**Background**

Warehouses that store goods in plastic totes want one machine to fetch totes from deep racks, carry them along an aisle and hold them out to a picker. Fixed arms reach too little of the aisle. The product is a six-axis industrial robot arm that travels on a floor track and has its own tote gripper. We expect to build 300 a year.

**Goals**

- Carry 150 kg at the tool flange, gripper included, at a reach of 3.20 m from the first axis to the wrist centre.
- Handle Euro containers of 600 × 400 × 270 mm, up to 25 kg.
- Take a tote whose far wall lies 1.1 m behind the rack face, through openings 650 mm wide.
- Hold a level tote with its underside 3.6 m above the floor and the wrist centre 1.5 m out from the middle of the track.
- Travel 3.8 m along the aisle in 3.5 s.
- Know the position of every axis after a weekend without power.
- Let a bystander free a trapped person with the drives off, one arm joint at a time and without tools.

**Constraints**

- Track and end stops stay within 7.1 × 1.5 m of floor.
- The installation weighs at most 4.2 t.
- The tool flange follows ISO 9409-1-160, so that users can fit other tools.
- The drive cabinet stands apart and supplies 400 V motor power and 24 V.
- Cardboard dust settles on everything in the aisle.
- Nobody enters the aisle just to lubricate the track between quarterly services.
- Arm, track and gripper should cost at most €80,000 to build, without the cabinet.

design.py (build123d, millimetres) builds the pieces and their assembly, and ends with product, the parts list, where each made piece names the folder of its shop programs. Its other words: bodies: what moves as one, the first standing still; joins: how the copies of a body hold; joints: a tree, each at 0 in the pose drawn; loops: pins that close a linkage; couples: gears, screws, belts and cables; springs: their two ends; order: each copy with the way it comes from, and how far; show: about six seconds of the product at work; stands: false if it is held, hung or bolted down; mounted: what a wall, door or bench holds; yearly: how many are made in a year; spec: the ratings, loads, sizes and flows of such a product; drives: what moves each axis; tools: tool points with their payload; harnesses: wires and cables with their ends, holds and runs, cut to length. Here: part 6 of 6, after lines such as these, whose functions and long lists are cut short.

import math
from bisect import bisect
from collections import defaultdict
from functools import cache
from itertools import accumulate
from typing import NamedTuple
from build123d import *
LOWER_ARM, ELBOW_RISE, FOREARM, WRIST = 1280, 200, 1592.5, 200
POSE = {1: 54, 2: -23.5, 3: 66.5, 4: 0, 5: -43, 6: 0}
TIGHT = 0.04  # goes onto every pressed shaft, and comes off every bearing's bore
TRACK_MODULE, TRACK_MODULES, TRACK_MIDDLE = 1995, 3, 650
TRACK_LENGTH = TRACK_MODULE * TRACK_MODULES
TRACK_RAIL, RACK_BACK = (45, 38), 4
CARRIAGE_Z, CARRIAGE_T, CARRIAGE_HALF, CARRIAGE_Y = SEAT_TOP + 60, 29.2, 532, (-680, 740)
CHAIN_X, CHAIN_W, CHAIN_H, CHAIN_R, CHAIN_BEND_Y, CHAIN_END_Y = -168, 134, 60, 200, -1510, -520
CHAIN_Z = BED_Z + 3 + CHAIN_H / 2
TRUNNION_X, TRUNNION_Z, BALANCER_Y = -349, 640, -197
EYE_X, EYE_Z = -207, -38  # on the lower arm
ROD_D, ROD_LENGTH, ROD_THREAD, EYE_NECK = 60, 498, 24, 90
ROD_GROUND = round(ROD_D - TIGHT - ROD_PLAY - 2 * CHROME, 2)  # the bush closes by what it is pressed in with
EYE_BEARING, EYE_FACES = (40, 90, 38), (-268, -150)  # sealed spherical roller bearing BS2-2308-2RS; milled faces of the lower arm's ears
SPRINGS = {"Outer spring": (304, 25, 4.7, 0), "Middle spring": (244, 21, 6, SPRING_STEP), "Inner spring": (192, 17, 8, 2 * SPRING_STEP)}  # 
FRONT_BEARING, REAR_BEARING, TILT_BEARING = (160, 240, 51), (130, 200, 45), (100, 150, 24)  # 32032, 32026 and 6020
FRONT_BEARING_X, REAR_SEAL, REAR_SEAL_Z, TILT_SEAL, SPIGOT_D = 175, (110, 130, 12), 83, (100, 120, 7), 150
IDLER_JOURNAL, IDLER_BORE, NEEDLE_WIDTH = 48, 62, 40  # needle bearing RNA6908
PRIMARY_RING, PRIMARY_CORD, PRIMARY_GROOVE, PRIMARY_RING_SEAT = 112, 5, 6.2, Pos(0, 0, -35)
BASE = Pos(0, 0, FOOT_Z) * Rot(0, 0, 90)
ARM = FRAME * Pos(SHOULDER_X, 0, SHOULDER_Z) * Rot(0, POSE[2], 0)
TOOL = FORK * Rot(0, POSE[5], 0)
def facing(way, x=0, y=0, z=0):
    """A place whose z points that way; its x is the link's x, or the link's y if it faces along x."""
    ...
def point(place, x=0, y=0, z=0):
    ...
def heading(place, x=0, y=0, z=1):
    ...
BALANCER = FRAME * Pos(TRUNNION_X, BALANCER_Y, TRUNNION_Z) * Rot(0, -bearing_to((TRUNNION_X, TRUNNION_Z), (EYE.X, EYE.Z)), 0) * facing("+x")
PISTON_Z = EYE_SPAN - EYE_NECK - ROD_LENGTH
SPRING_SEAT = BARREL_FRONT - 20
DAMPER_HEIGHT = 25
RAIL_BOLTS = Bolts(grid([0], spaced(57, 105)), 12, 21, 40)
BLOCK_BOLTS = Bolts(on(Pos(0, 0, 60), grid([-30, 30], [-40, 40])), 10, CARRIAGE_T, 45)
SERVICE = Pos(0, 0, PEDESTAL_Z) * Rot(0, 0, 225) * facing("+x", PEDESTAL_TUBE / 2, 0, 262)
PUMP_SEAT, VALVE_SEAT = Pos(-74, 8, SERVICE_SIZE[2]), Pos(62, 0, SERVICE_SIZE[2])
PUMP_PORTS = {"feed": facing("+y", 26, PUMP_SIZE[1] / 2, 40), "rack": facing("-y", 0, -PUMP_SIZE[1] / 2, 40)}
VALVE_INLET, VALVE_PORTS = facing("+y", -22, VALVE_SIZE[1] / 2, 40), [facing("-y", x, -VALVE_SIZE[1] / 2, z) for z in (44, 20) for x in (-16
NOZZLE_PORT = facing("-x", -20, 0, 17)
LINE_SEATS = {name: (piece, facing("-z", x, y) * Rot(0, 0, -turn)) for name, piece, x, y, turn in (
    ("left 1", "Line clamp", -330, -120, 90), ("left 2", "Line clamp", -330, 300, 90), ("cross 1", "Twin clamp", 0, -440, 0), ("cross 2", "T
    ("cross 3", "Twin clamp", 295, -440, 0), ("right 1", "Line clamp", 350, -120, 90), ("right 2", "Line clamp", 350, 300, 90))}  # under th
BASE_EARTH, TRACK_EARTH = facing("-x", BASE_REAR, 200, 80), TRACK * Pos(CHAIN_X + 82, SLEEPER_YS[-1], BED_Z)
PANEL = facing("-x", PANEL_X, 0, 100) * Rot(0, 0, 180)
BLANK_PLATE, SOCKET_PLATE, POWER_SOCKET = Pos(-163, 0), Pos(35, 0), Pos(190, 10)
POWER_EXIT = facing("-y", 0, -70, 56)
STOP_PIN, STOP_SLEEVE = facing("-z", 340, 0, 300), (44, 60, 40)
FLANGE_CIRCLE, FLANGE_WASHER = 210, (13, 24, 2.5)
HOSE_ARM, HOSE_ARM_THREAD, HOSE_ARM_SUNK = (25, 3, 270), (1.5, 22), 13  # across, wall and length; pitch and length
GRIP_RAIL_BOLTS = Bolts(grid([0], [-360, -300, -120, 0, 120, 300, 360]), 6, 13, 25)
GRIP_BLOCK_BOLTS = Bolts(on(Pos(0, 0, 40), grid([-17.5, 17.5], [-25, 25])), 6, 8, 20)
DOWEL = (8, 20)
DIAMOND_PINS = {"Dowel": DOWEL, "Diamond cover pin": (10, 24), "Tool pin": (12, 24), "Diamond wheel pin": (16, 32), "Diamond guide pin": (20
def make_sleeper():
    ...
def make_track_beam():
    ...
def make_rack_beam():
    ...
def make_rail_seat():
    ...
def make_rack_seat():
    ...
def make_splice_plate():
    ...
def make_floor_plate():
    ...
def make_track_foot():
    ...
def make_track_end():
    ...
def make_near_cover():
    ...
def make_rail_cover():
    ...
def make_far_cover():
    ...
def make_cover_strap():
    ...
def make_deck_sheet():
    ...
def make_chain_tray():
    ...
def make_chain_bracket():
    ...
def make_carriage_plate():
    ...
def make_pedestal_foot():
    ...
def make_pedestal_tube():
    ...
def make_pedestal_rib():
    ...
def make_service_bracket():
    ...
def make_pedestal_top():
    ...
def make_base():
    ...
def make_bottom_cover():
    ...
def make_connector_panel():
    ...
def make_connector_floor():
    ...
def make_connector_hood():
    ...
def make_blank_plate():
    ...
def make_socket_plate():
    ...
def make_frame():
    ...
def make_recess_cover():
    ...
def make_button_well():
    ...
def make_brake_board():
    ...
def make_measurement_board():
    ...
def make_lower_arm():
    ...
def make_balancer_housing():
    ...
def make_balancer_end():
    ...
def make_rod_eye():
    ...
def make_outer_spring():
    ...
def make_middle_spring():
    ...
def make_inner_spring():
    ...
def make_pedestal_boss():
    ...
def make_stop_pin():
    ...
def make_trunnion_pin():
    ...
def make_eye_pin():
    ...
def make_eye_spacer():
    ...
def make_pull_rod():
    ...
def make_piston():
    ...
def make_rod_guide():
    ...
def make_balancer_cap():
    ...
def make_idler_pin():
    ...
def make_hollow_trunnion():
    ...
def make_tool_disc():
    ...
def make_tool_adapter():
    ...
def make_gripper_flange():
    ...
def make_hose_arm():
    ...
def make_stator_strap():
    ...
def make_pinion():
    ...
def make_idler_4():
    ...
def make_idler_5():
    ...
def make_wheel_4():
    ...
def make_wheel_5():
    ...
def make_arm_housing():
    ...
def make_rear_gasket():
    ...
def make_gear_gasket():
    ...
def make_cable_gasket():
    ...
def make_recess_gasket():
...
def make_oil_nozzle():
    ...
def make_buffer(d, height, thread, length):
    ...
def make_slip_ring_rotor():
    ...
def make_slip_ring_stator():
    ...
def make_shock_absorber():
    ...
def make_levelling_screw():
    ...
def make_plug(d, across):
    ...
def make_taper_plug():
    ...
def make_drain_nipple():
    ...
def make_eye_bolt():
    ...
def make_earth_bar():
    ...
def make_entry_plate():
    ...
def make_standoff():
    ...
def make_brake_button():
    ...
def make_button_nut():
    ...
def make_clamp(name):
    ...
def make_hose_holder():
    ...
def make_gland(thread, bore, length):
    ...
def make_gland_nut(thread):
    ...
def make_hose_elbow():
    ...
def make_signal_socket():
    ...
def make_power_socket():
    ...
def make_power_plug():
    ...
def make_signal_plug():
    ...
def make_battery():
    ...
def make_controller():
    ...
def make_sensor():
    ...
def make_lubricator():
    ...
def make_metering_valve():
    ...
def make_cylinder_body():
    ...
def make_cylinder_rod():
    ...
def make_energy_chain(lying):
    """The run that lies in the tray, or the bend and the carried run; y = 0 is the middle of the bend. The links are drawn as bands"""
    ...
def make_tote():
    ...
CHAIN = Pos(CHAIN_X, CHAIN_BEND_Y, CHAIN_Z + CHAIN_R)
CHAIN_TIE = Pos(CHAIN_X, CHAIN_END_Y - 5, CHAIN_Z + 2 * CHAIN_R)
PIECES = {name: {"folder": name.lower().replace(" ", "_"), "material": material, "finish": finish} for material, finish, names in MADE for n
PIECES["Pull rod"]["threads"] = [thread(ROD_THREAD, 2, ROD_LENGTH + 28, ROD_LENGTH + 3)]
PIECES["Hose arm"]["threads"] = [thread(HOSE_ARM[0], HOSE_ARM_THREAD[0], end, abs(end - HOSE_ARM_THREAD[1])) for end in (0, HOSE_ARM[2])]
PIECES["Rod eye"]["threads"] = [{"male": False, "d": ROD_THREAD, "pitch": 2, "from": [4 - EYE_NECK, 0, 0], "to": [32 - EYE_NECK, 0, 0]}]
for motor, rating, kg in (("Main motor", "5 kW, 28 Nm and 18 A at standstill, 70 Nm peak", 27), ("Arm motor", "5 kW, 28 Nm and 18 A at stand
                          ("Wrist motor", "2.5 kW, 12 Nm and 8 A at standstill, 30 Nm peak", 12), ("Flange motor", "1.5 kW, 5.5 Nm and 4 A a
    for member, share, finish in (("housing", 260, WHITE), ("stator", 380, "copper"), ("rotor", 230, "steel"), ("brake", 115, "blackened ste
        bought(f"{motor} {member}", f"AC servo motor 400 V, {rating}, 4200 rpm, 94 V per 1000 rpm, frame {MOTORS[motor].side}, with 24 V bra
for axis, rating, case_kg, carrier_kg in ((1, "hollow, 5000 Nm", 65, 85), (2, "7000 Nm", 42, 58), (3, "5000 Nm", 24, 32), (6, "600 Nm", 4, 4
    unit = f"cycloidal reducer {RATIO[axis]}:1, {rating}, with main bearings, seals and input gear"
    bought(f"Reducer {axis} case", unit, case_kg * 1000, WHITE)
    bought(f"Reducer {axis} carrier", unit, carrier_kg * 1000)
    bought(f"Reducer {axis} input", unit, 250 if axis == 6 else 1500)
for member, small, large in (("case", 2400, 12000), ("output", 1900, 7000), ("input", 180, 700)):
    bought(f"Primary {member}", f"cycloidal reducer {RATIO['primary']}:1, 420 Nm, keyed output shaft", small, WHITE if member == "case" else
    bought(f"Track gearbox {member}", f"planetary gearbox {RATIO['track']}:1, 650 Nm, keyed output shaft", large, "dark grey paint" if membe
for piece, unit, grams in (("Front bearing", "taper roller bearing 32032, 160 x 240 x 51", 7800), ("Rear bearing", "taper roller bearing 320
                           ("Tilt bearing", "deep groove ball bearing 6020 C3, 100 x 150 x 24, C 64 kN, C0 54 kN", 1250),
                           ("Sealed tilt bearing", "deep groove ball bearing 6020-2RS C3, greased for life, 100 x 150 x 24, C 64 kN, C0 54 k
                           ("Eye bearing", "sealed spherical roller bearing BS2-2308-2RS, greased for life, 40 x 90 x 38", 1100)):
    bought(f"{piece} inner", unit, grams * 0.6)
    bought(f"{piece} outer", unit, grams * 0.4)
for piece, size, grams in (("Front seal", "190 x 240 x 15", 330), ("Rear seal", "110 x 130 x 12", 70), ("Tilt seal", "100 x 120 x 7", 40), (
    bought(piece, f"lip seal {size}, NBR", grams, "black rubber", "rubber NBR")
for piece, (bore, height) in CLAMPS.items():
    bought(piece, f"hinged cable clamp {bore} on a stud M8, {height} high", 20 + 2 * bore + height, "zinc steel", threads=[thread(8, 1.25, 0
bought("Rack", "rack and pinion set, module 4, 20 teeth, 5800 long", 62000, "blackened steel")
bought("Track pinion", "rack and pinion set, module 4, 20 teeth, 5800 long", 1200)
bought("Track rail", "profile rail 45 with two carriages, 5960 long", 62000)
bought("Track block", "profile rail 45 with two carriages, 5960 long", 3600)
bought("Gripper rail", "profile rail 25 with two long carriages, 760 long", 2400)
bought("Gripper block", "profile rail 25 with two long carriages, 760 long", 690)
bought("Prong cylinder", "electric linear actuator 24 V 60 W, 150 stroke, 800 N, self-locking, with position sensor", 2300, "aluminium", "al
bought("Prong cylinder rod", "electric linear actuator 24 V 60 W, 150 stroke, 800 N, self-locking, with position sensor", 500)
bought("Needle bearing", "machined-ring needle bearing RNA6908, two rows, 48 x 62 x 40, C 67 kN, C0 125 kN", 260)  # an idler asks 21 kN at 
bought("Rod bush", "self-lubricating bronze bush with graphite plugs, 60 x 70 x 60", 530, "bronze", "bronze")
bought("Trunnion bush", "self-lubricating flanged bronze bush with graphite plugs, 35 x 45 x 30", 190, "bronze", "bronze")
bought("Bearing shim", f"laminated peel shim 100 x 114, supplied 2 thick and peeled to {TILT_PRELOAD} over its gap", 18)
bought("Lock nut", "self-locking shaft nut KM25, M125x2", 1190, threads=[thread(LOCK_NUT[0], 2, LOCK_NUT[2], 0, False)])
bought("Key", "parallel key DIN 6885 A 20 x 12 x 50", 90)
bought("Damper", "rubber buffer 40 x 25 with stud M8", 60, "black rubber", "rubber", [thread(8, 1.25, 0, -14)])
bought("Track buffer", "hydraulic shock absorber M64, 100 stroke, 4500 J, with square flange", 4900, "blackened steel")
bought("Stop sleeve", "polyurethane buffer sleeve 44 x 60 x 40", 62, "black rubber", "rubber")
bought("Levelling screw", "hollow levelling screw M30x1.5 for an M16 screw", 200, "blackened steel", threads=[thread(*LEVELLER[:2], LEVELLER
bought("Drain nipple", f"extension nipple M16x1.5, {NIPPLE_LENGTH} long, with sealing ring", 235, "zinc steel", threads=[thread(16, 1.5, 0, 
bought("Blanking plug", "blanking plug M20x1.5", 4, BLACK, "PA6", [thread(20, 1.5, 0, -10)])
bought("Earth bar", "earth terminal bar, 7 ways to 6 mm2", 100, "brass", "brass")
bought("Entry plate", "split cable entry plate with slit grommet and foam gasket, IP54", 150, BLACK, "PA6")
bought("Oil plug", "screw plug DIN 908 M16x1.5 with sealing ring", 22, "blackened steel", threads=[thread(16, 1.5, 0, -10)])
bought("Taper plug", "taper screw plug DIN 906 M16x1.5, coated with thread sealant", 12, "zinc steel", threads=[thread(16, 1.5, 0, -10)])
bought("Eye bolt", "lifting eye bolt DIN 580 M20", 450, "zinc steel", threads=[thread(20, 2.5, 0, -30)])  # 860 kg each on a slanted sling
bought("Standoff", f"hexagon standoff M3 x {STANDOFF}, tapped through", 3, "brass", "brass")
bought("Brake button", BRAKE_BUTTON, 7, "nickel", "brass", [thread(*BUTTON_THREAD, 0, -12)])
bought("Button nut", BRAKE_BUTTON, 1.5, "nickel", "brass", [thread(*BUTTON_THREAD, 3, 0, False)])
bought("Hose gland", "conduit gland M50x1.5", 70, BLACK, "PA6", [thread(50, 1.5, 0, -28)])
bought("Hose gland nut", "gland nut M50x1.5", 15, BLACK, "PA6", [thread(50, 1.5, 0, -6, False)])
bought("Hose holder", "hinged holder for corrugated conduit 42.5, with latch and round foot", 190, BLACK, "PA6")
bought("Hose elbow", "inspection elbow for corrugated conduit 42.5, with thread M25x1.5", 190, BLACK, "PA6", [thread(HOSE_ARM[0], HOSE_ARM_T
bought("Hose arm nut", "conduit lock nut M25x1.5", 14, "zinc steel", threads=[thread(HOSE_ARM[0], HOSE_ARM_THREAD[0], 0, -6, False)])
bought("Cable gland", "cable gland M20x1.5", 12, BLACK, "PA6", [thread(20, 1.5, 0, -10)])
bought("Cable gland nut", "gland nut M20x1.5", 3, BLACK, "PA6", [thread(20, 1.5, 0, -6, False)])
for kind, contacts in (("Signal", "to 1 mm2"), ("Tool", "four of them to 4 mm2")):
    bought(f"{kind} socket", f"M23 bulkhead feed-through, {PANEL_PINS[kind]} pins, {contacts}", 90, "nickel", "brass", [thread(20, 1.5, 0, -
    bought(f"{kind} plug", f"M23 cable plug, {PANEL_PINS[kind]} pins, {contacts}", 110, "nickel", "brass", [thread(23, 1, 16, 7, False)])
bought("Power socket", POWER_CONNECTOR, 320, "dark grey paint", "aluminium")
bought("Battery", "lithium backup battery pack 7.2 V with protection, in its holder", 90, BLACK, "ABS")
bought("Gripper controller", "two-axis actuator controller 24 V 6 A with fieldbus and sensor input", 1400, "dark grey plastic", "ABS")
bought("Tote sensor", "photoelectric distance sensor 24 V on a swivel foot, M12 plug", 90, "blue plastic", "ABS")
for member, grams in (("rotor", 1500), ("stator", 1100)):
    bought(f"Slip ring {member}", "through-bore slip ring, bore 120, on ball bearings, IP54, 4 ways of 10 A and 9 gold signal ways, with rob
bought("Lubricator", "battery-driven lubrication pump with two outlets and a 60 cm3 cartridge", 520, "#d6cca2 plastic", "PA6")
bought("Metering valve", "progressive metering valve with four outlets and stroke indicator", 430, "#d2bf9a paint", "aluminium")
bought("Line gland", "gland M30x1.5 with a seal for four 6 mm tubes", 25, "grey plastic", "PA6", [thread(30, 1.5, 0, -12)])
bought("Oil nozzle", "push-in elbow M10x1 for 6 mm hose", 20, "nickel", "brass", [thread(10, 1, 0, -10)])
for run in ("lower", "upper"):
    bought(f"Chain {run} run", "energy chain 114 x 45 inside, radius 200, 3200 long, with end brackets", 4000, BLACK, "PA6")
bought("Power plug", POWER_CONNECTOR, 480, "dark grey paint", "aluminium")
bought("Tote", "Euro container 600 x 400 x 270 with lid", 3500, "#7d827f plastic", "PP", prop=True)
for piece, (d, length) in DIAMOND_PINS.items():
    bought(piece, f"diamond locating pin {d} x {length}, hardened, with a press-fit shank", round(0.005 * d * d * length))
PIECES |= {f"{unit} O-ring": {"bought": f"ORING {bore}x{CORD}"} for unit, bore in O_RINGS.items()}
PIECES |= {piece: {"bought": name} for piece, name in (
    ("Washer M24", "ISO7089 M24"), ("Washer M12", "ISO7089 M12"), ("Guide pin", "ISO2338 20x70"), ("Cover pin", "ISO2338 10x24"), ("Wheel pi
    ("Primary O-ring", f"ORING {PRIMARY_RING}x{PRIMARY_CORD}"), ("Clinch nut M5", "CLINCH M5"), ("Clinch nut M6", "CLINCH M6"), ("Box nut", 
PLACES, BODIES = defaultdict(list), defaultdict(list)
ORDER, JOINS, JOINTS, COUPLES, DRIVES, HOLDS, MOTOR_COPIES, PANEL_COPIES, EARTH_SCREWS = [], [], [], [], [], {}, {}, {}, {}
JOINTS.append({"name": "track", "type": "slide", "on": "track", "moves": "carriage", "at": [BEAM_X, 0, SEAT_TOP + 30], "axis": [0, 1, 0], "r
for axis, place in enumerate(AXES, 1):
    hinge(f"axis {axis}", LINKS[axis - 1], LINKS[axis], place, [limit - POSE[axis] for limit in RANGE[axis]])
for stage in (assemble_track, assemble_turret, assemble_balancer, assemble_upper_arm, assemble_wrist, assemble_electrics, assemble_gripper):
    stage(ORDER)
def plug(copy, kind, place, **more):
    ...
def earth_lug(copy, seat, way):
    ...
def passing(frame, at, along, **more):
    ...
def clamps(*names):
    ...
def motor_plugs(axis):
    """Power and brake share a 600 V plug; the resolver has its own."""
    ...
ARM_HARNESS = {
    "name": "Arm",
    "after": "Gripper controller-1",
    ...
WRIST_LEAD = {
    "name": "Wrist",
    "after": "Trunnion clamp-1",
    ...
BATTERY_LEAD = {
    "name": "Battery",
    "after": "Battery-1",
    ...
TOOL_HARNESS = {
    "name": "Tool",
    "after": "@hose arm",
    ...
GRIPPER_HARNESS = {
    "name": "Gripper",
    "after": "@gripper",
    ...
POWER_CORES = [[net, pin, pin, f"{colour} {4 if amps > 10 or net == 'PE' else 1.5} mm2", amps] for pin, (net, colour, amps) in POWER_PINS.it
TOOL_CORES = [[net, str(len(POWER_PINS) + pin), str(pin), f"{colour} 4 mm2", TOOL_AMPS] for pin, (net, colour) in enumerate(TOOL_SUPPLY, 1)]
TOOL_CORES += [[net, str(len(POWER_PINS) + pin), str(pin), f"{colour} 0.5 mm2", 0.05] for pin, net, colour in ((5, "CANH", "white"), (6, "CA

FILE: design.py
FLOOR_HARNESS = {
    "name": "Floor",
    "ends": {
        "cabinet": {"by": "open", "at": [CHAIN_X, TRACK_MIDDLE + TRACK_LENGTH / 2, CHAIN_Z], "out": [0, -1, 0]},
        "power": plug("Power socket-1", "heavy-duty 22", BASE * PANEL * POWER_SOCKET * POWER_EXIT, drawn="Power plug-1", amps=40),
        **{name: plug(socket, kind, seat * Pos(0, 0, 64), drawn=mate, keyed="coded inserts") for name, (kind, seat, socket, mate) in PANEL_COPIES.items()},
        **motor_plugs(7),
    },
    "holds": {
        **clamps("sleeper 1", "sleeper 2", "sleeper 3", "sleeper 4", "pedestal", "side rib", "rear rib"),
        "chain end": passing(CHAIN_TIE, (0, 0, 0), (0, -1, 0), tie="Chain upper run-1"),
        "fork": passing(Location(), (190, -398, 590), (1, 0.05, 0.4)),
        "panel fork": passing(Location(), (335, -670, 755), (-1, -0.1, 0.1)),
    },
    "runs": [
        {"via": ["cabinet", 250, "sleeper 4", 1002, "sleeper 3", 1002, "sleeper 2", 1002, "sleeper 1"], "cover": "ties"},
        {"via": ["sleeper 1", 3523, point(CHAIN, y=-CHAIN_R), "chain end"], "chain": True},
        {"via": ["chain end", 265, point(CHAIN_TIE, 25, 80, 5), "pedestal", 205, "fork", 620, [400, -430, 680], [480, -560, 725], "panel fork"], "cover": "ties"},
        ["panel fork", 240, [230, -660, 795], "power"],
        ["panel fork", 535, [60, -760, 870], "bus"],
        ["panel fork", 515, [50, -775, 820], "track"],
        ["panel fork", 395, [130, -745, 830], "tool"],
        {"via": ["fork", 325, "side rib", 340, "rear rib"], "cover": "ties"},
        ["rear rib", 655, "motor 7"],
        ["rear rib", 620, "resolver 7"],
    ],
    "cables": [{"kind": "grey 22-core ETFE screened chain cable", "d": 22, "from": "cabinet", "to": "power", "cores": POWER_CORES},
               {"kind": "grey 4-core screened chain cable, its signal pair twisted", "d": 11, "from": "cabinet", "to": "tool", "cores": TOOL_CORES}]
    + [{"kind": f"grey {kind} screened chain cable{more}", "d": d, "from": start, "to": end, "amps": amps} for kind, more, d, start, end, amps in (
        ("6x0.25", "", 9, "cabinet", "bus", 0.2), ("4x4 ETFE", " with a brake pair", 14, "cabinet", "motor 7", 18), ("6x0.25", "", 6, "track", "resolver 7", 0.02))],
}

TRACK_EARTH_LEAD = {
    "name": "Track earth",
    "after": EARTH_SCREWS["track"],
    "ends": {"cabinet": {"by": "open", "at": point(TRACK_EARTH, 0, 250, 5), "out": [0, -1, 0]}, "earth": earth_lug(EARTH_SCREWS["track"], TRACK_EARTH, (0, 1, 0))},
    "runs": [["cabinet", 242, "earth"]],
    "wires": [["PE", "cabinet.1", "earth.1", "6 mm2 green-yellow", 0]],
}


def blue_tube(start, end):
    return {"kind": "blue PU hose 6x4", "d": 6, "from": start, "to": end}


FEED_LINE = {
    "name": "Oil feed",
    "after": "Line gland-1",
    "ends": {"pump": plug("Lubricator-1", "fitting", SERVICE * PUMP_SEAT * PUMP_PORTS["feed"]), "valve": plug("Metering valve-1", "fitting", SERVICE * VALVE_SEAT * VALVE_INLET)},
    "runs": [["pump", 175, point(SERVICE, -4, 112, 102), "valve"]],
    "cables": [blue_tube("pump", "valve")],
}
RACK_LINE = {
    "name": "Rack oil",
    "after": HOLDS["oil line"]["by"],
    "ends": {"pump": plug("Lubricator-1", "fitting", SERVICE * PUMP_SEAT * PUMP_PORTS["rack"]), "nozzle": plug("Oil nozzle-1", "fitting", PLACES["Oil nozzle"][0] * NOZZLE_PORT)},
    "holds": clamps("oil line"),
    "runs": [["pump", 635, *(point(SERVICE, *p) for p in ((-60, -100, 110), (30, -150, 125), (140, -200, 165))), "oil line", 215, "nozzle"]],
    "cables": [blue_tube("pump", "nozzle")],
}
# Each tube hangs in a service loop under the valve, so that it can be cut back and pushed in again
BLOCKS = ("left front", "left rear", "right front", "right rear")
SERVICE_LOOPS = [[(x + sense * 36 * (1 - math.cos(a)), y - 36 * math.sin(a) - 3 * a, z + 2.5 * a) for a in map(math.radians, range(0, 361, 72))]
                 for x, y, z, sense in ((44, -92, 120, -1), (78, -100, 138, -1), (42, -108, 80, -1), (76, -118, 98, -1))]
BLOCK_LINES = {
    "name": "Guide oil",
    "after": "Line gland-1",
    "ends": {**{f"outlet {k}": plug("Metering valve-1", "fitting", SERVICE * VALVE_SEAT * port) for k, port in enumerate(VALVE_PORTS, 1)},
             **{name: plug(f"Track block-{k}", "fitting", place * (facing("+x", 43, 0, 36) if "left" in name else facing("-x", -43, 0, 36)), after=f"Track block-{k}")
                for k, (name, place) in enumerate(zip(BLOCKS, PLACES["Track block"]), 1)}},
    "holds": {**clamps(*LINE_SEATS), "gland": passing(PLACES["Line gland"][0], (0, 0, 15), (0, 0, -1), by="Line gland-1"), "gather": passing(PLACES["Line gland"][0], (0, 0, 60), (0, 0, -1)),
              "left fork": passing(PLACES["Line gland"][0], (0, 0, -36), (0, 0, -1)), "right fork": passing(Pos(0, 0, CARRIAGE_Z), (325, -440, -12), (1, 0, 0))},
    "runs": [*([f"outlet {k}", 450, *(point(SERVICE, *p) for p in loop), "gather"] for k, loop in enumerate(SERVICE_LOOPS, 1)),
             ["gather", 45, "gland", 51, "left fork", 205, "left front"],
             ["left fork", 305, "left 1", 420, "left 2", 200, "left rear"],
             ["left fork", 262, "cross 1", 160, "cross 2", 135, "cross 3", 30, "right fork", 128, "right front"],
             ["right fork", 330, "right 1", 420, "right 2", 190, "right rear"]],
    "cables": [blue_tube(f"outlet {k}", name) for k, name in enumerate(BLOCKS, 1)],
}
HARNESSES = [ARM_HARNESS, WRIST_LEAD, BATTERY_LEAD, TOOL_HARNESS, GRIPPER_HARNESS, FLOOR_HARNESS, TRACK_EARTH_LEAD, FEED_LINE, RACK_LINE, BLOCK_LINES]


def copies(piece, shape):
    return [place * shape for place in PLACES[piece]]


if __name__ == "__main__":
    assembly = Compound(children=[
        *copies("Sleeper", make_sleeper()),  # Sleeper
        *copies("Track beam", make_track_beam()),  # Track beam
        *copies("Rack beam", make_rack_beam()),  # Rack beam
        *copies("Track foot", make_track_foot()),  # Track foot
        *copies("Track end", make_track_end()),  # Track end
        *copies("Rail seat", make_rail_seat()),  # Rail seat
        *copies("Rack seat", make_rack_seat()),  # Rack seat
        *copies("Levelling screw", make_levelling_screw()),  # Levelling screw
        *copies("Floor plate", make_floor_plate()),  # Floor plate
        *copies("Splice plate", make_splice_plate()),  # Splice plate
        *copies("Chain tray", make_chain_tray()),  # Chain tray
        *copies("Clinch nut M6", make_clinch_nut(6)),  # Clinch nut M6
        *copies("Button screw M6x12", make_screw("Button screw", 6, 12)),  # Button screw M6x12
        *copies("Floor clamp", make_clamp("Floor clamp")),  # Floor clamp
        *copies("Button screw M6x10", make_screw("Button screw", 6, 10)),  # Button screw M6x10
        *copies("Deck sheet", make_deck_sheet()),  # Deck sheet
        *copies("Track block", make_rail_block(*TRACK_RAIL, (86, 170, 9.5, 60), BLOCK_BOLTS)),  # Track block
        *copies("Track rail", make_rail(*TRACK_RAIL, 5960, RAIL_BOLTS)),  # Track rail
        *copies("Rack", make_rack()),  # Rack
        *copies("Screw M8x40", make_screw("Screw", 8, 40)),  # Screw M8x40
        *copies("Track buffer", make_shock_absorber()),  # Track buffer
        *copies("Carriage plate", make_carriage_plate()),  # Carriage plate
        *copies("Screw M10x45", make_screw("Screw", 10, 45)),  # Screw M10x45
        *copies("Pedestal foot", make_pedestal_foot()),  # Pedestal foot
        *copies("Pedestal tube", make_pedestal_tube()),  # Pedestal tube
        *copies("Pedestal boss", make_pedestal_boss()),  # Pedestal boss
        *copies("Pedestal rib", make_pedestal_rib()),  # Pedestal rib
        *copies("Pedestal top", make_pedestal_top()),  # Pedestal top
        *copies("Screw M20x55", make_screw("Screw", 20, 55)),  # Screw M20x55
        *copies("Guide pin", make_bush(0, 20, 70)),  # Guide pin
        *copies("Diamond guide pin", make_diamond_pin(*DIAMOND_PINS["Diamond guide pin"])),  # Diamond guide pin
        *copies("Pedestal clamp", make_clamp("Pedestal clamp")),  # Pedestal clamp
        *copies("Rib clamp", make_clamp("Rib clamp")),  # Rib clamp
        *copies("Service bracket", make_service_bracket()),  # Service bracket
        *copies("Metering valve", make_metering_valve()),  # Metering valve
        *copies("Line gland", make_gland(30, 15, 12)),  # Line gland
        *copies("Twin clamp", make_clamp("Twin clamp")),  # Twin clamp
        *copies("Lubricator", make_lubricator()),  # Lubricator
        *copies("Screw M6x20", make_screw("Screw", 6, 20)),  # Screw M6x20
        *copies("Oil nozzle", make_oil_nozzle()),  # Oil nozzle
        *copies("Line clamp", make_clamp("Line clamp")),  # Line clamp
        *copies("Chain bracket", make_chain_bracket()),  # Chain bracket
        *copies("Screw M8x20", make_screw("Screw", 8, 20)),  # Screw M8x20
        *copies("Chain lower run", make_energy_chain(lying=True)),  # Chain lower run
        *copies("Chain upper run", make_energy_chain(lying=False)),  # Chain upper run
        *copies("Track gearbox case", make_track_gearbox_case()),  # Track gearbox case
        *copies("Track gearbox output", make_track_gearbox_output()),  # Track gearbox output
        *copies("Track pinion", make_track_pinion()),  # Track pinion
        *copies("Screw M12x40", make_screw("Screw", 12, 40)),  # Screw M12x40
        *copies("Arm motor housing", make_motor_housing("Arm motor")),  # Arm motor housing
        *copies("Arm motor stator", make_motor_stator("Arm motor")),  # Arm motor stator
        *copies("Arm motor rotor", make_motor_rotor("Arm motor")),  # Arm motor rotor
        *copies("Arm motor brake", make_motor_brake("Arm motor")),  # Arm motor brake
        *copies("Arm motor resolver", make_motor_resolver("Arm motor")),  # Arm motor resolver
        *copies("Main motor housing", make_motor_housing("Main motor")),  # Main motor housing
        *copies("Main motor stator", make_motor_stator("Main motor")),  # Main motor stator
        *copies("Main motor rotor", make_motor_rotor("Main motor")),  # Main motor rotor
        *copies("Main motor brake", make_motor_brake("Main motor")),  # Main motor brake
        *copies("Main motor resolver", make_motor_resolver("Main motor")),  # Main motor resolver
        *copies("Main motor O-ring", make_o_ring(O_RINGS["Main motor"])),  # Main motor O-ring
        *copies("Track gearbox input", make_input_gear("track")),  # Track gearbox input
        *copies("Rail cover", make_rail_cover()),  # Rail cover
        *copies("Near cover", make_near_cover()),  # Near cover
        *copies("Far cover", make_far_cover()),  # Far cover
        *copies("Cover strap", make_cover_strap()),  # Cover strap
        *copies("Frame", make_frame()),  # Frame
        *copies("Stop pin", make_stop_pin()),  # Stop pin
        *copies("Stop sleeve", make_bush(*STOP_SLEEVE)),  # Stop sleeve
        *copies("Dowel", make_diamond_pin(*DOWEL)),  # Dowel
        *copies("Screw M10x110", make_screw("Screw", 10, 110)),  # Screw M10x110
        *copies("Riser clamp", make_clamp("Riser clamp")),  # Riser clamp
        *copies("Branch clamp", make_clamp("Branch clamp")),  # Branch clamp
        *copies("Arm clamp", make_clamp("Arm clamp")),  # Arm clamp
        *copies("Reducer 1 case", make_reducer_case(1)),  # Reducer 1 case
        *copies("Reducer 1 carrier", make_reducer_carrier(1)),  # Reducer 1 carrier
        *copies("Reducer 1 O-ring", make_o_ring(O_RINGS["Reducer 1"])),  # Reducer 1 O-ring
        *copies("Screw M16x100", make_screw("Screw", 16, 100)),  # Screw M16x100
        *copies("Base", make_base()),  # Base
        *copies("Screw M16x70", make_screw("Screw", 16, 70)),  # Screw M16x70
        *copies("Drain nipple", make_drain_nipple()),  # Drain nipple
        *copies("Trunk clamp", make_clamp("Trunk clamp")),  # Trunk clamp
        *copies("Bottom cover", make_bottom_cover()),  # Bottom cover
        *copies("Washer M24", make_bush(25, 44, 4)),  # Washer M24
        *copies("Eye bolt", make_eye_bolt()),  # Eye bolt
        *copies("Bolt M24x100", make_screw("Bolt", 24, 100)),  # Bolt M24x100
        *copies("Reducer 1 input", make_input_gear(1)),  # Reducer 1 input
        *copies("Reducer 2 O-ring", make_o_ring(O_RINGS["Reducer 2"])),  # Reducer 2 O-ring
        *copies("Reducer 2 case", make_reducer_case(2)),  # Reducer 2 case
        *copies("Reducer 2 carrier", make_reducer_carrier(2)),  # Reducer 2 carrier
        *copies("Screw M12x55", make_screw("Screw", 12, 55)),  # Screw M12x55
        *copies("Reducer 2 input", make_input_gear(2)),  # Reducer 2 input
        *copies("Oil plug", make_plug(16, 21)),  # Oil plug
        *copies("Taper plug", make_taper_plug()),  # Taper plug
        *copies("Lower arm", make_lower_arm()),  # Lower arm
        *copies("Damper", make_buffer(40, DAMPER_HEIGHT, 8, 14)),  # Damper
        *copies("Screw M16x60", make_screw("Screw", 16, 60)),  # Screw M16x60
        *copies("Balancer housing", make_balancer_housing()),  # Balancer housing
        *copies("Trunnion bush", make_trunnion_bush()),  # Trunnion bush
        *copies("Rod guide", make_rod_guide()),  # Rod guide
        *copies("Screw M8x35", make_screw("Screw", 8, 35)),  # Screw M8x35
        *copies("Rod bush", make_bush(ROD_D, 70 + TIGHT, 60)),  # Rod bush
        *copies("Rod seal", make_lip_seal(ROD_GROUND, 70, 7)),  # Rod seal
        *copies("Outer spring", make_outer_spring()),  # Outer spring
        *copies("Middle spring", make_middle_spring()),  # Middle spring
        *copies("Inner spring", make_inner_spring()),  # Inner spring
        *copies("Pull rod", make_pull_rod()),  # Pull rod
        *copies("Piston", make_piston()),  # Piston
        *copies("Rod eye", make_rod_eye()),  # Rod eye
        *copies("Eye bearing outer", make_race(EYE_BEARING, outer=True)),  # Eye bearing outer
        *copies("Eye bearing inner", make_race(EYE_BEARING, outer=False)),  # Eye bearing inner
        *copies("Eye spacer", make_eye_spacer()),  # Eye spacer
        *copies("Balancer end", make_balancer_end()),  # Balancer end
        *copies("Screw M12x30", make_screw("Screw", 12, 30)),  # Screw M12x30
        *copies("Balancer cap", make_balancer_cap()),  # Balancer cap
        *copies("Button screw M6x16", make_screw("Button screw", 6, 16)),  # Button screw M6x16
        *copies("Trunnion pin", make_trunnion_pin()),  # Trunnion pin
        *copies("Eye pin", make_eye_pin()),  # Eye pin
        *copies("Screw M10x130", make_screw("Screw", 10, 130)),  # Screw M10x130
        *copies("Arm housing", make_arm_housing()),  # Arm housing
        *copies("Front bearing outer", make_race(FRONT_BEARING, outer=True)),  # Front bearing outer
        *copies("Front bearing inner", make_race(FRONT_BEARING, outer=False)),  # Front bearing inner
        *copies("Front seal", make_lip_seal(190, 240, 15)),  # Front seal
        *copies("Forearm shaft", make_forearm_shaft()),  # Forearm shaft
        *copies("Rear bearing outer", make_race(REAR_BEARING, outer=True)),  # Rear bearing outer
        *copies("Rear bearing inner", make_race(REAR_BEARING, outer=False)),  # Rear bearing inner
        *copies("Key", make_key()),  # Key
        *copies("Wheel 4", make_wheel_4()),  # Wheel 4
        *copies("Lock nut", make_lock_nut()),  # Lock nut
        *copies("Primary case", make_primary_case()),  # Primary case
        *copies("Primary output", make_primary_output()),  # Primary output
        *copies("Primary O-ring", make_o_ring(PRIMARY_RING, PRIMARY_CORD)),  # Primary O-ring
        *copies("Wrist motor housing", make_motor_housing("Wrist motor")),  # Wrist motor housing
        *copies("Wrist motor stator", make_motor_stator("Wrist motor")),  # Wrist motor stator
        *copies("Wrist motor rotor", make_motor_rotor("Wrist motor")),  # Wrist motor rotor
        *copies("Wrist motor brake", make_motor_brake("Wrist motor")),  # Wrist motor brake
        *copies("Wrist motor resolver", make_motor_resolver("Wrist motor")),  # Wrist motor resolver
        *copies("Wrist motor O-ring", make_o_ring(O_RINGS["Wrist motor"])),  # Wrist motor O-ring
        *copies("Primary input", make_input_gear("primary")),  # Primary input
        *copies("Screw M8x70", make_screw("Screw", 8, 70)),  # Screw M8x70
        *copies("Pinion", make_pinion()),  # Pinion
        *copies("Idler pin", make_idler_pin()),  # Idler pin
        *copies("Screw M10x80", make_screw("Screw", 10, 80)),  # Screw M10x80
        *copies("Cover pin", make_bush(0, 10, 24)),  # Cover pin
        *copies("Diamond cover pin", make_diamond_pin(*DIAMOND_PINS["Diamond cover pin"])),  # Diamond cover pin
        *copies("Idler 4", make_idler_4()),  # Idler 4
        *copies("Needle bearing", make_bush(IDLER_JOURNAL + 0.03, IDLER_BORE + 0.03, NEEDLE_WIDTH)),  # Needle bearing
        *copies("Rear gasket", make_rear_gasket()),  # Rear gasket
        *copies("Rear cover", make_rear_cover()),  # Rear cover
        *copies("Rear seal", make_lip_seal(*REAR_SEAL)),  # Rear seal
        *copies("Screw M8x45", make_screw("Screw", 8, 45)),  # Screw M8x45
        *copies("Wrist clamp", make_clamp("Wrist clamp")),  # Wrist clamp
        *copies("Reducer 3 O-ring", make_o_ring(O_RINGS["Reducer 3"])),  # Reducer 3 O-ring
        *copies("Reducer 3 case", make_reducer_case(3)),  # Reducer 3 case
        *copies("Reducer 3 carrier", make_reducer_carrier(3)),  # Reducer 3 carrier
        *copies("Reducer 3 input", make_input_gear(3)),  # Reducer 3 input
        *copies("Extender", make_extender()),  # Extender
        *copies("Screw M12x45", make_screw("Screw", 12, 45)),  # Screw M12x45
        *copies("Washer M12", make_bush(*FLANGE_WASHER)),  # Washer M12
        *copies("Screw M12x50", make_screw("Screw", 12, 50)),  # Screw M12x50
        *copies("Reducer 6 case", make_reducer_case(6)),  # Reducer 6 case
        *copies("Reducer 6 carrier", make_reducer_carrier(6)),  # Reducer 6 carrier
        *copies("Reducer 6 O-ring", make_o_ring(O_RINGS["Reducer 6"])),  # Reducer 6 O-ring
        *copies("Flange motor housing", make_motor_housing("Flange motor")),  # Flange motor housing
        *copies("Flange motor stator", make_motor_stator("Flange motor")),  # Flange motor stator
        *copies("Flange motor rotor", make_motor_rotor("Flange motor")),  # Flange motor rotor
        *copies("Flange motor brake", make_motor_brake("Flange motor")),  # Flange motor brake

        *copies("Flange motor resolver", make_motor_resolver("Flange motor")),  # Flange motor resolver
        *copies("Flange motor O-ring", make_o_ring(O_RINGS["Flange motor"])),  # Flange motor O-ring
        *copies("Reducer 6 input", make_input_gear(6)),  # Reducer 6 input
        *copies("Tilt housing", make_tilt_housing()),  # Tilt housing
        *copies("Tilt cover", make_tilt_cover()),  # Tilt cover
        *copies("Button screw M8x16", make_screw("Button screw", 8, 16)),  # Button screw M8x16
        *copies("Tool disc", make_tool_disc()),  # Tool disc
        *copies("Screw M10x25", make_screw("Screw", 10, 25)),  # Screw M10x25
        *copies("Wrist fork", make_wrist_fork()),  # Wrist fork
        *copies("Neck clamp", make_clamp("Neck clamp")),  # Neck clamp
        *copies("Tilt clamp", make_clamp("Tilt clamp")),  # Tilt clamp
        *copies("Trunnion clamp", make_clamp("Trunnion clamp")),  # Trunnion clamp
        *copies("Tilt seal", make_lip_seal(*TILT_SEAL)),  # Tilt seal
        *copies("Tilt bearing outer", make_race(TILT_BEARING, outer=True)),  # Tilt bearing outer
        *copies("Tilt bearing inner", make_race(TILT_BEARING, outer=False)),  # Tilt bearing inner
        *copies("Sealed tilt bearing outer", make_race(TILT_BEARING, outer=True)),  # Sealed tilt bearing outer
        *copies("Sealed tilt bearing inner", make_race(TILT_BEARING, outer=False)),  # Sealed tilt bearing inner
        *copies("Wheel pin", make_bush(0, 16, 32)),  # Wheel pin
        *copies("Diamond wheel pin", make_diamond_pin(*DIAMOND_PINS["Diamond wheel pin"])),  # Diamond wheel pin
        *copies("Wheel 5", make_wheel_5()),  # Wheel 5
        *copies("Screw M10x60", make_screw("Screw", 10, 60)),  # Screw M10x60
        *copies("Bearing shim", make_bush(100.2, 114, 1)),  # Bearing shim
        *copies("Hollow trunnion", make_hollow_trunnion()),  # Hollow trunnion
        *copies("Screw M10x55", make_screw("Screw", 10, 55)),  # Screw M10x55
        *copies("Idler 5", make_idler_5()),  # Idler 5
        *copies("Gear gasket", make_gear_gasket()),  # Gear gasket
        *copies("Gear cover", make_gear_cover()),  # Gear cover
        *copies("Screw M8x30", make_screw("Screw", 8, 30)),  # Screw M8x30
        *copies("Connector panel", make_connector_panel()),  # Connector panel
        *copies("Connector floor", make_connector_floor()),  # Connector floor
        *copies("Earth bar", make_earth_bar()),  # Earth bar
        *copies("Blanking plug", make_plug(20, 24)),  # Blanking plug
        *copies("Clinch nut M5", make_clinch_nut(5)),  # Clinch nut M5
        *copies("Blank plate", make_blank_plate()),  # Blank plate
        *copies("Button screw M5x10", make_screw("Button screw", 5, 10)),  # Button screw M5x10
        *copies("Socket plate", make_socket_plate()),  # Socket plate
        *copies("Power socket", make_power_socket()),  # Power socket
        *copies("Signal socket", make_signal_socket()),  # Signal socket
        *copies("Signal plug", make_signal_plug()),  # Signal plug
        *copies("Tool socket", make_signal_socket()),  # Tool socket
        *copies("Tool plug", make_signal_plug()),  # Tool plug
        *copies("Power plug", make_power_plug()),  # Power plug
        *copies("Box bracket", make_box_bracket()),  # Box bracket
        *copies("Screw M12x25", make_screw("Screw", 12, 25)),  # Screw M12x25
        *copies("Box body", make_box_body()),  # Box body
        *copies("Box rear", make_box_rear()),  # Box rear
        *copies("Box front", make_box_front()),  # Box front
        *copies("Button screw M8x20", make_screw("Button screw", 8, 20)),  # Button screw M8x20
        *copies("Box nut", make_box_nut()),  # Box nut
        *copies("Hose gland", make_gland(50, 44, 28)),  # Hose gland
        *copies("Hose gland nut", make_gland_nut(50)),  # Hose gland nut
        *copies("Cable gland", make_gland(20, 7, 10)),  # Cable gland
        *copies("Cable gland nut", make_gland_nut(20)),  # Cable gland nut
        *copies("Gripper controller", make_controller()),  # Gripper controller
        *copies("Entry plate", make_entry_plate()),  # Entry plate
        *copies("Recess gasket", make_recess_gasket()),  # Recess gasket
        *copies("Recess cover", make_recess_cover()),  # Recess cover
        *copies("Button well", make_button_well()),  # Button well
        *copies("Brake button", make_brake_button()),  # Brake button
        *copies("Button nut", make_button_nut()),  # Button nut
        *copies("Standoff", make_standoff()),  # Standoff
        *copies("Button screw M3x8", make_screw("Button screw", 3, 8)),  # Button screw M3x8
        *copies("Button screw M3x25", make_screw("Button screw", 3, 25)),  # Button screw M3x25
        *copies("Brake board", make_brake_board()),  # Brake board
        *copies("Measurement board", make_measurement_board()),  # Measurement board
        *copies("Battery", make_battery()),  # Battery
        *copies("Connector hood", make_connector_hood()),  # Connector hood
        *copies("Cable gasket", make_cable_gasket()),  # Cable gasket
        *copies("Cable cover", make_cable_cover()),  # Cable cover
        *copies("Screw M6x30", make_screw("Screw", 6, 30)),  # Screw M6x30
        *copies("Window cover", make_window_cover()),  # Window cover
        *copies("Hose bracket", make_hose_bracket()),  # Hose bracket
        *copies("Hose holder", make_hose_holder()),  # Hose holder
        *copies("Tool pin", make_diamond_pin(*DIAMOND_PINS["Tool pin"])),  # Tool pin
        *copies("Tool adapter", make_tool_adapter()),  # Tool adapter
        *copies("Stator strap", make_stator_strap()),  # Stator strap
        *copies("Slip ring rotor", make_slip_ring_rotor()),  # Slip ring rotor
        *copies("Slip ring stator", make_slip_ring_stator()),  # Slip ring stator
        *copies("Gripper flange", make_gripper_flange()),  # Gripper flange
        *copies("Gripper deck", make_gripper_deck()),  # Gripper deck
        *copies("Gripper back", make_gripper_back()),  # Gripper back
        *copies("Gripper cheek", make_gripper_cheek()),  # Gripper cheek
        *copies("Gripper rail", make_rail(23, 22, 760, GRIP_RAIL_BOLTS)),  # Gripper rail
        *copies("Gripper block", make_rail_block(23, 22, (48, 105, 5.5, 40), GRIP_BLOCK_BOLTS)),  # Gripper block
        *copies("Screw M6x25", make_screw("Screw", 6, 25)),  # Screw M6x25
        *copies("Saddle", make_saddle()),  # Saddle
        *copies("Drive lug", make_drive_lug()),  # Drive lug
        *copies("Prong", make_prong()),  # Prong
        *copies("Screw M10x35", make_screw("Screw", 10, 35)),  # Screw M10x35
        *copies("Ledge", make_ledge()),  # Ledge
        *copies("Button screw M6x60", make_screw("Button screw", 6, 60)),  # Button screw M6x60
        *copies("Tote stop", make_tote_stop()),  # Tote stop
        *copies("Tote catch", make_tote_catch()),  # Tote catch
        *copies("Prong cylinder", make_cylinder_body()),  # Prong cylinder
        *copies("Prong cylinder rod", make_cylinder_rod()),  # Prong cylinder rod
        *copies("Tote sensor", make_sensor()),  # Tote sensor
        *copies("Hose arm", make_hose_arm()),  # Hose arm
        *copies("Hose arm nut", make_gland_nut(HOSE_ARM[0])),  # Hose arm nut
        *copies("Hose elbow", make_hose_elbow()),  # Hose elbow
        *copies("Rail guard", make_rail_guard()),  # Rail guard
        *copies("Screw M8x60", make_screw("Screw", 8, 60)),  # Screw M8x60
        *copies("Deck clamp", make_clamp("Deck clamp")),  # Deck clamp
        *copies("Gripper hood", make_gripper_hood()),  # Gripper hood
        *copies("Corner plate", make_corner_plate()),  # Corner plate
        *copies("Box lid", make_box_lid()),  # Box lid
        *copies("Button screw M5x8", make_screw("Button screw", 5, 8)),  # Button screw M5x8
        *copies("Tote", make_tote()),  # Tote
    ])

product = {
    "name": "Six-axis industrial robot, 150 kg, 3.20 m, on a floor track with a tote fork",
    "yearly": 300,
    "pieces": PIECES,
    "bodies": dict(BODIES),
    "joins": JOINS,
    "joints": JOINTS,
    "couples": COUPLES,
    "drives": DRIVES,
    "loops": [{"between": ["pull rod", "lower arm"], "at": point(ARM, EYE_X, BALANCER_Y, EYE_Z), "axis": heading(ARM, 0, 1, 0)}],
    "springs": [{"copy": f"{name}-1", "from": ["pull rod", point(BALANCER, z=PISTON_Z + seat)], "to": ["balancer", point(BALANCER, z=SPRING_SEAT - seat)]} for name, (*_, seat) in SPRINGS.items()],
    "harnesses": HARNESSES,
    "order": ORDER,
    "tools": [{"on": "Tool disc-1", "at": point(TOOL, WRIST), "payload_kg": 150}],
    "stands": False,
    "mounted": [f"Floor plate-{k + 1}" for k in range(len(PLACES["Floor plate"]))],
    "show": [
        {"move": {"track": 1200, "axis 1": 36, "axis 2": 45, "axis 3": -75, "axis 5": 30}, "seconds": 1.6},
        {"move": {"axis 2": 10, "axis 3": -35, "axis 5": 25}, "seconds": 0.8},
        {"move": {"track": 2300, "axis 1": -135, "axis 2": 40, "axis 3": -30, "axis 5": -10}, "seconds": 2},
        {"move": {"axis 4": 30, "axis 6": -45}, "seconds": 0.8},
        {"move": {"track": 0, **{f"axis {k}": 0 for k in POSE}}, "seconds": 2},
    ],
    "spec": {"grams": 3710000, "mates": [["Tool disc-1", "PCD 160"]], "loads": [{"on": "Tool disc-1", "newtons": 1500}]},
}
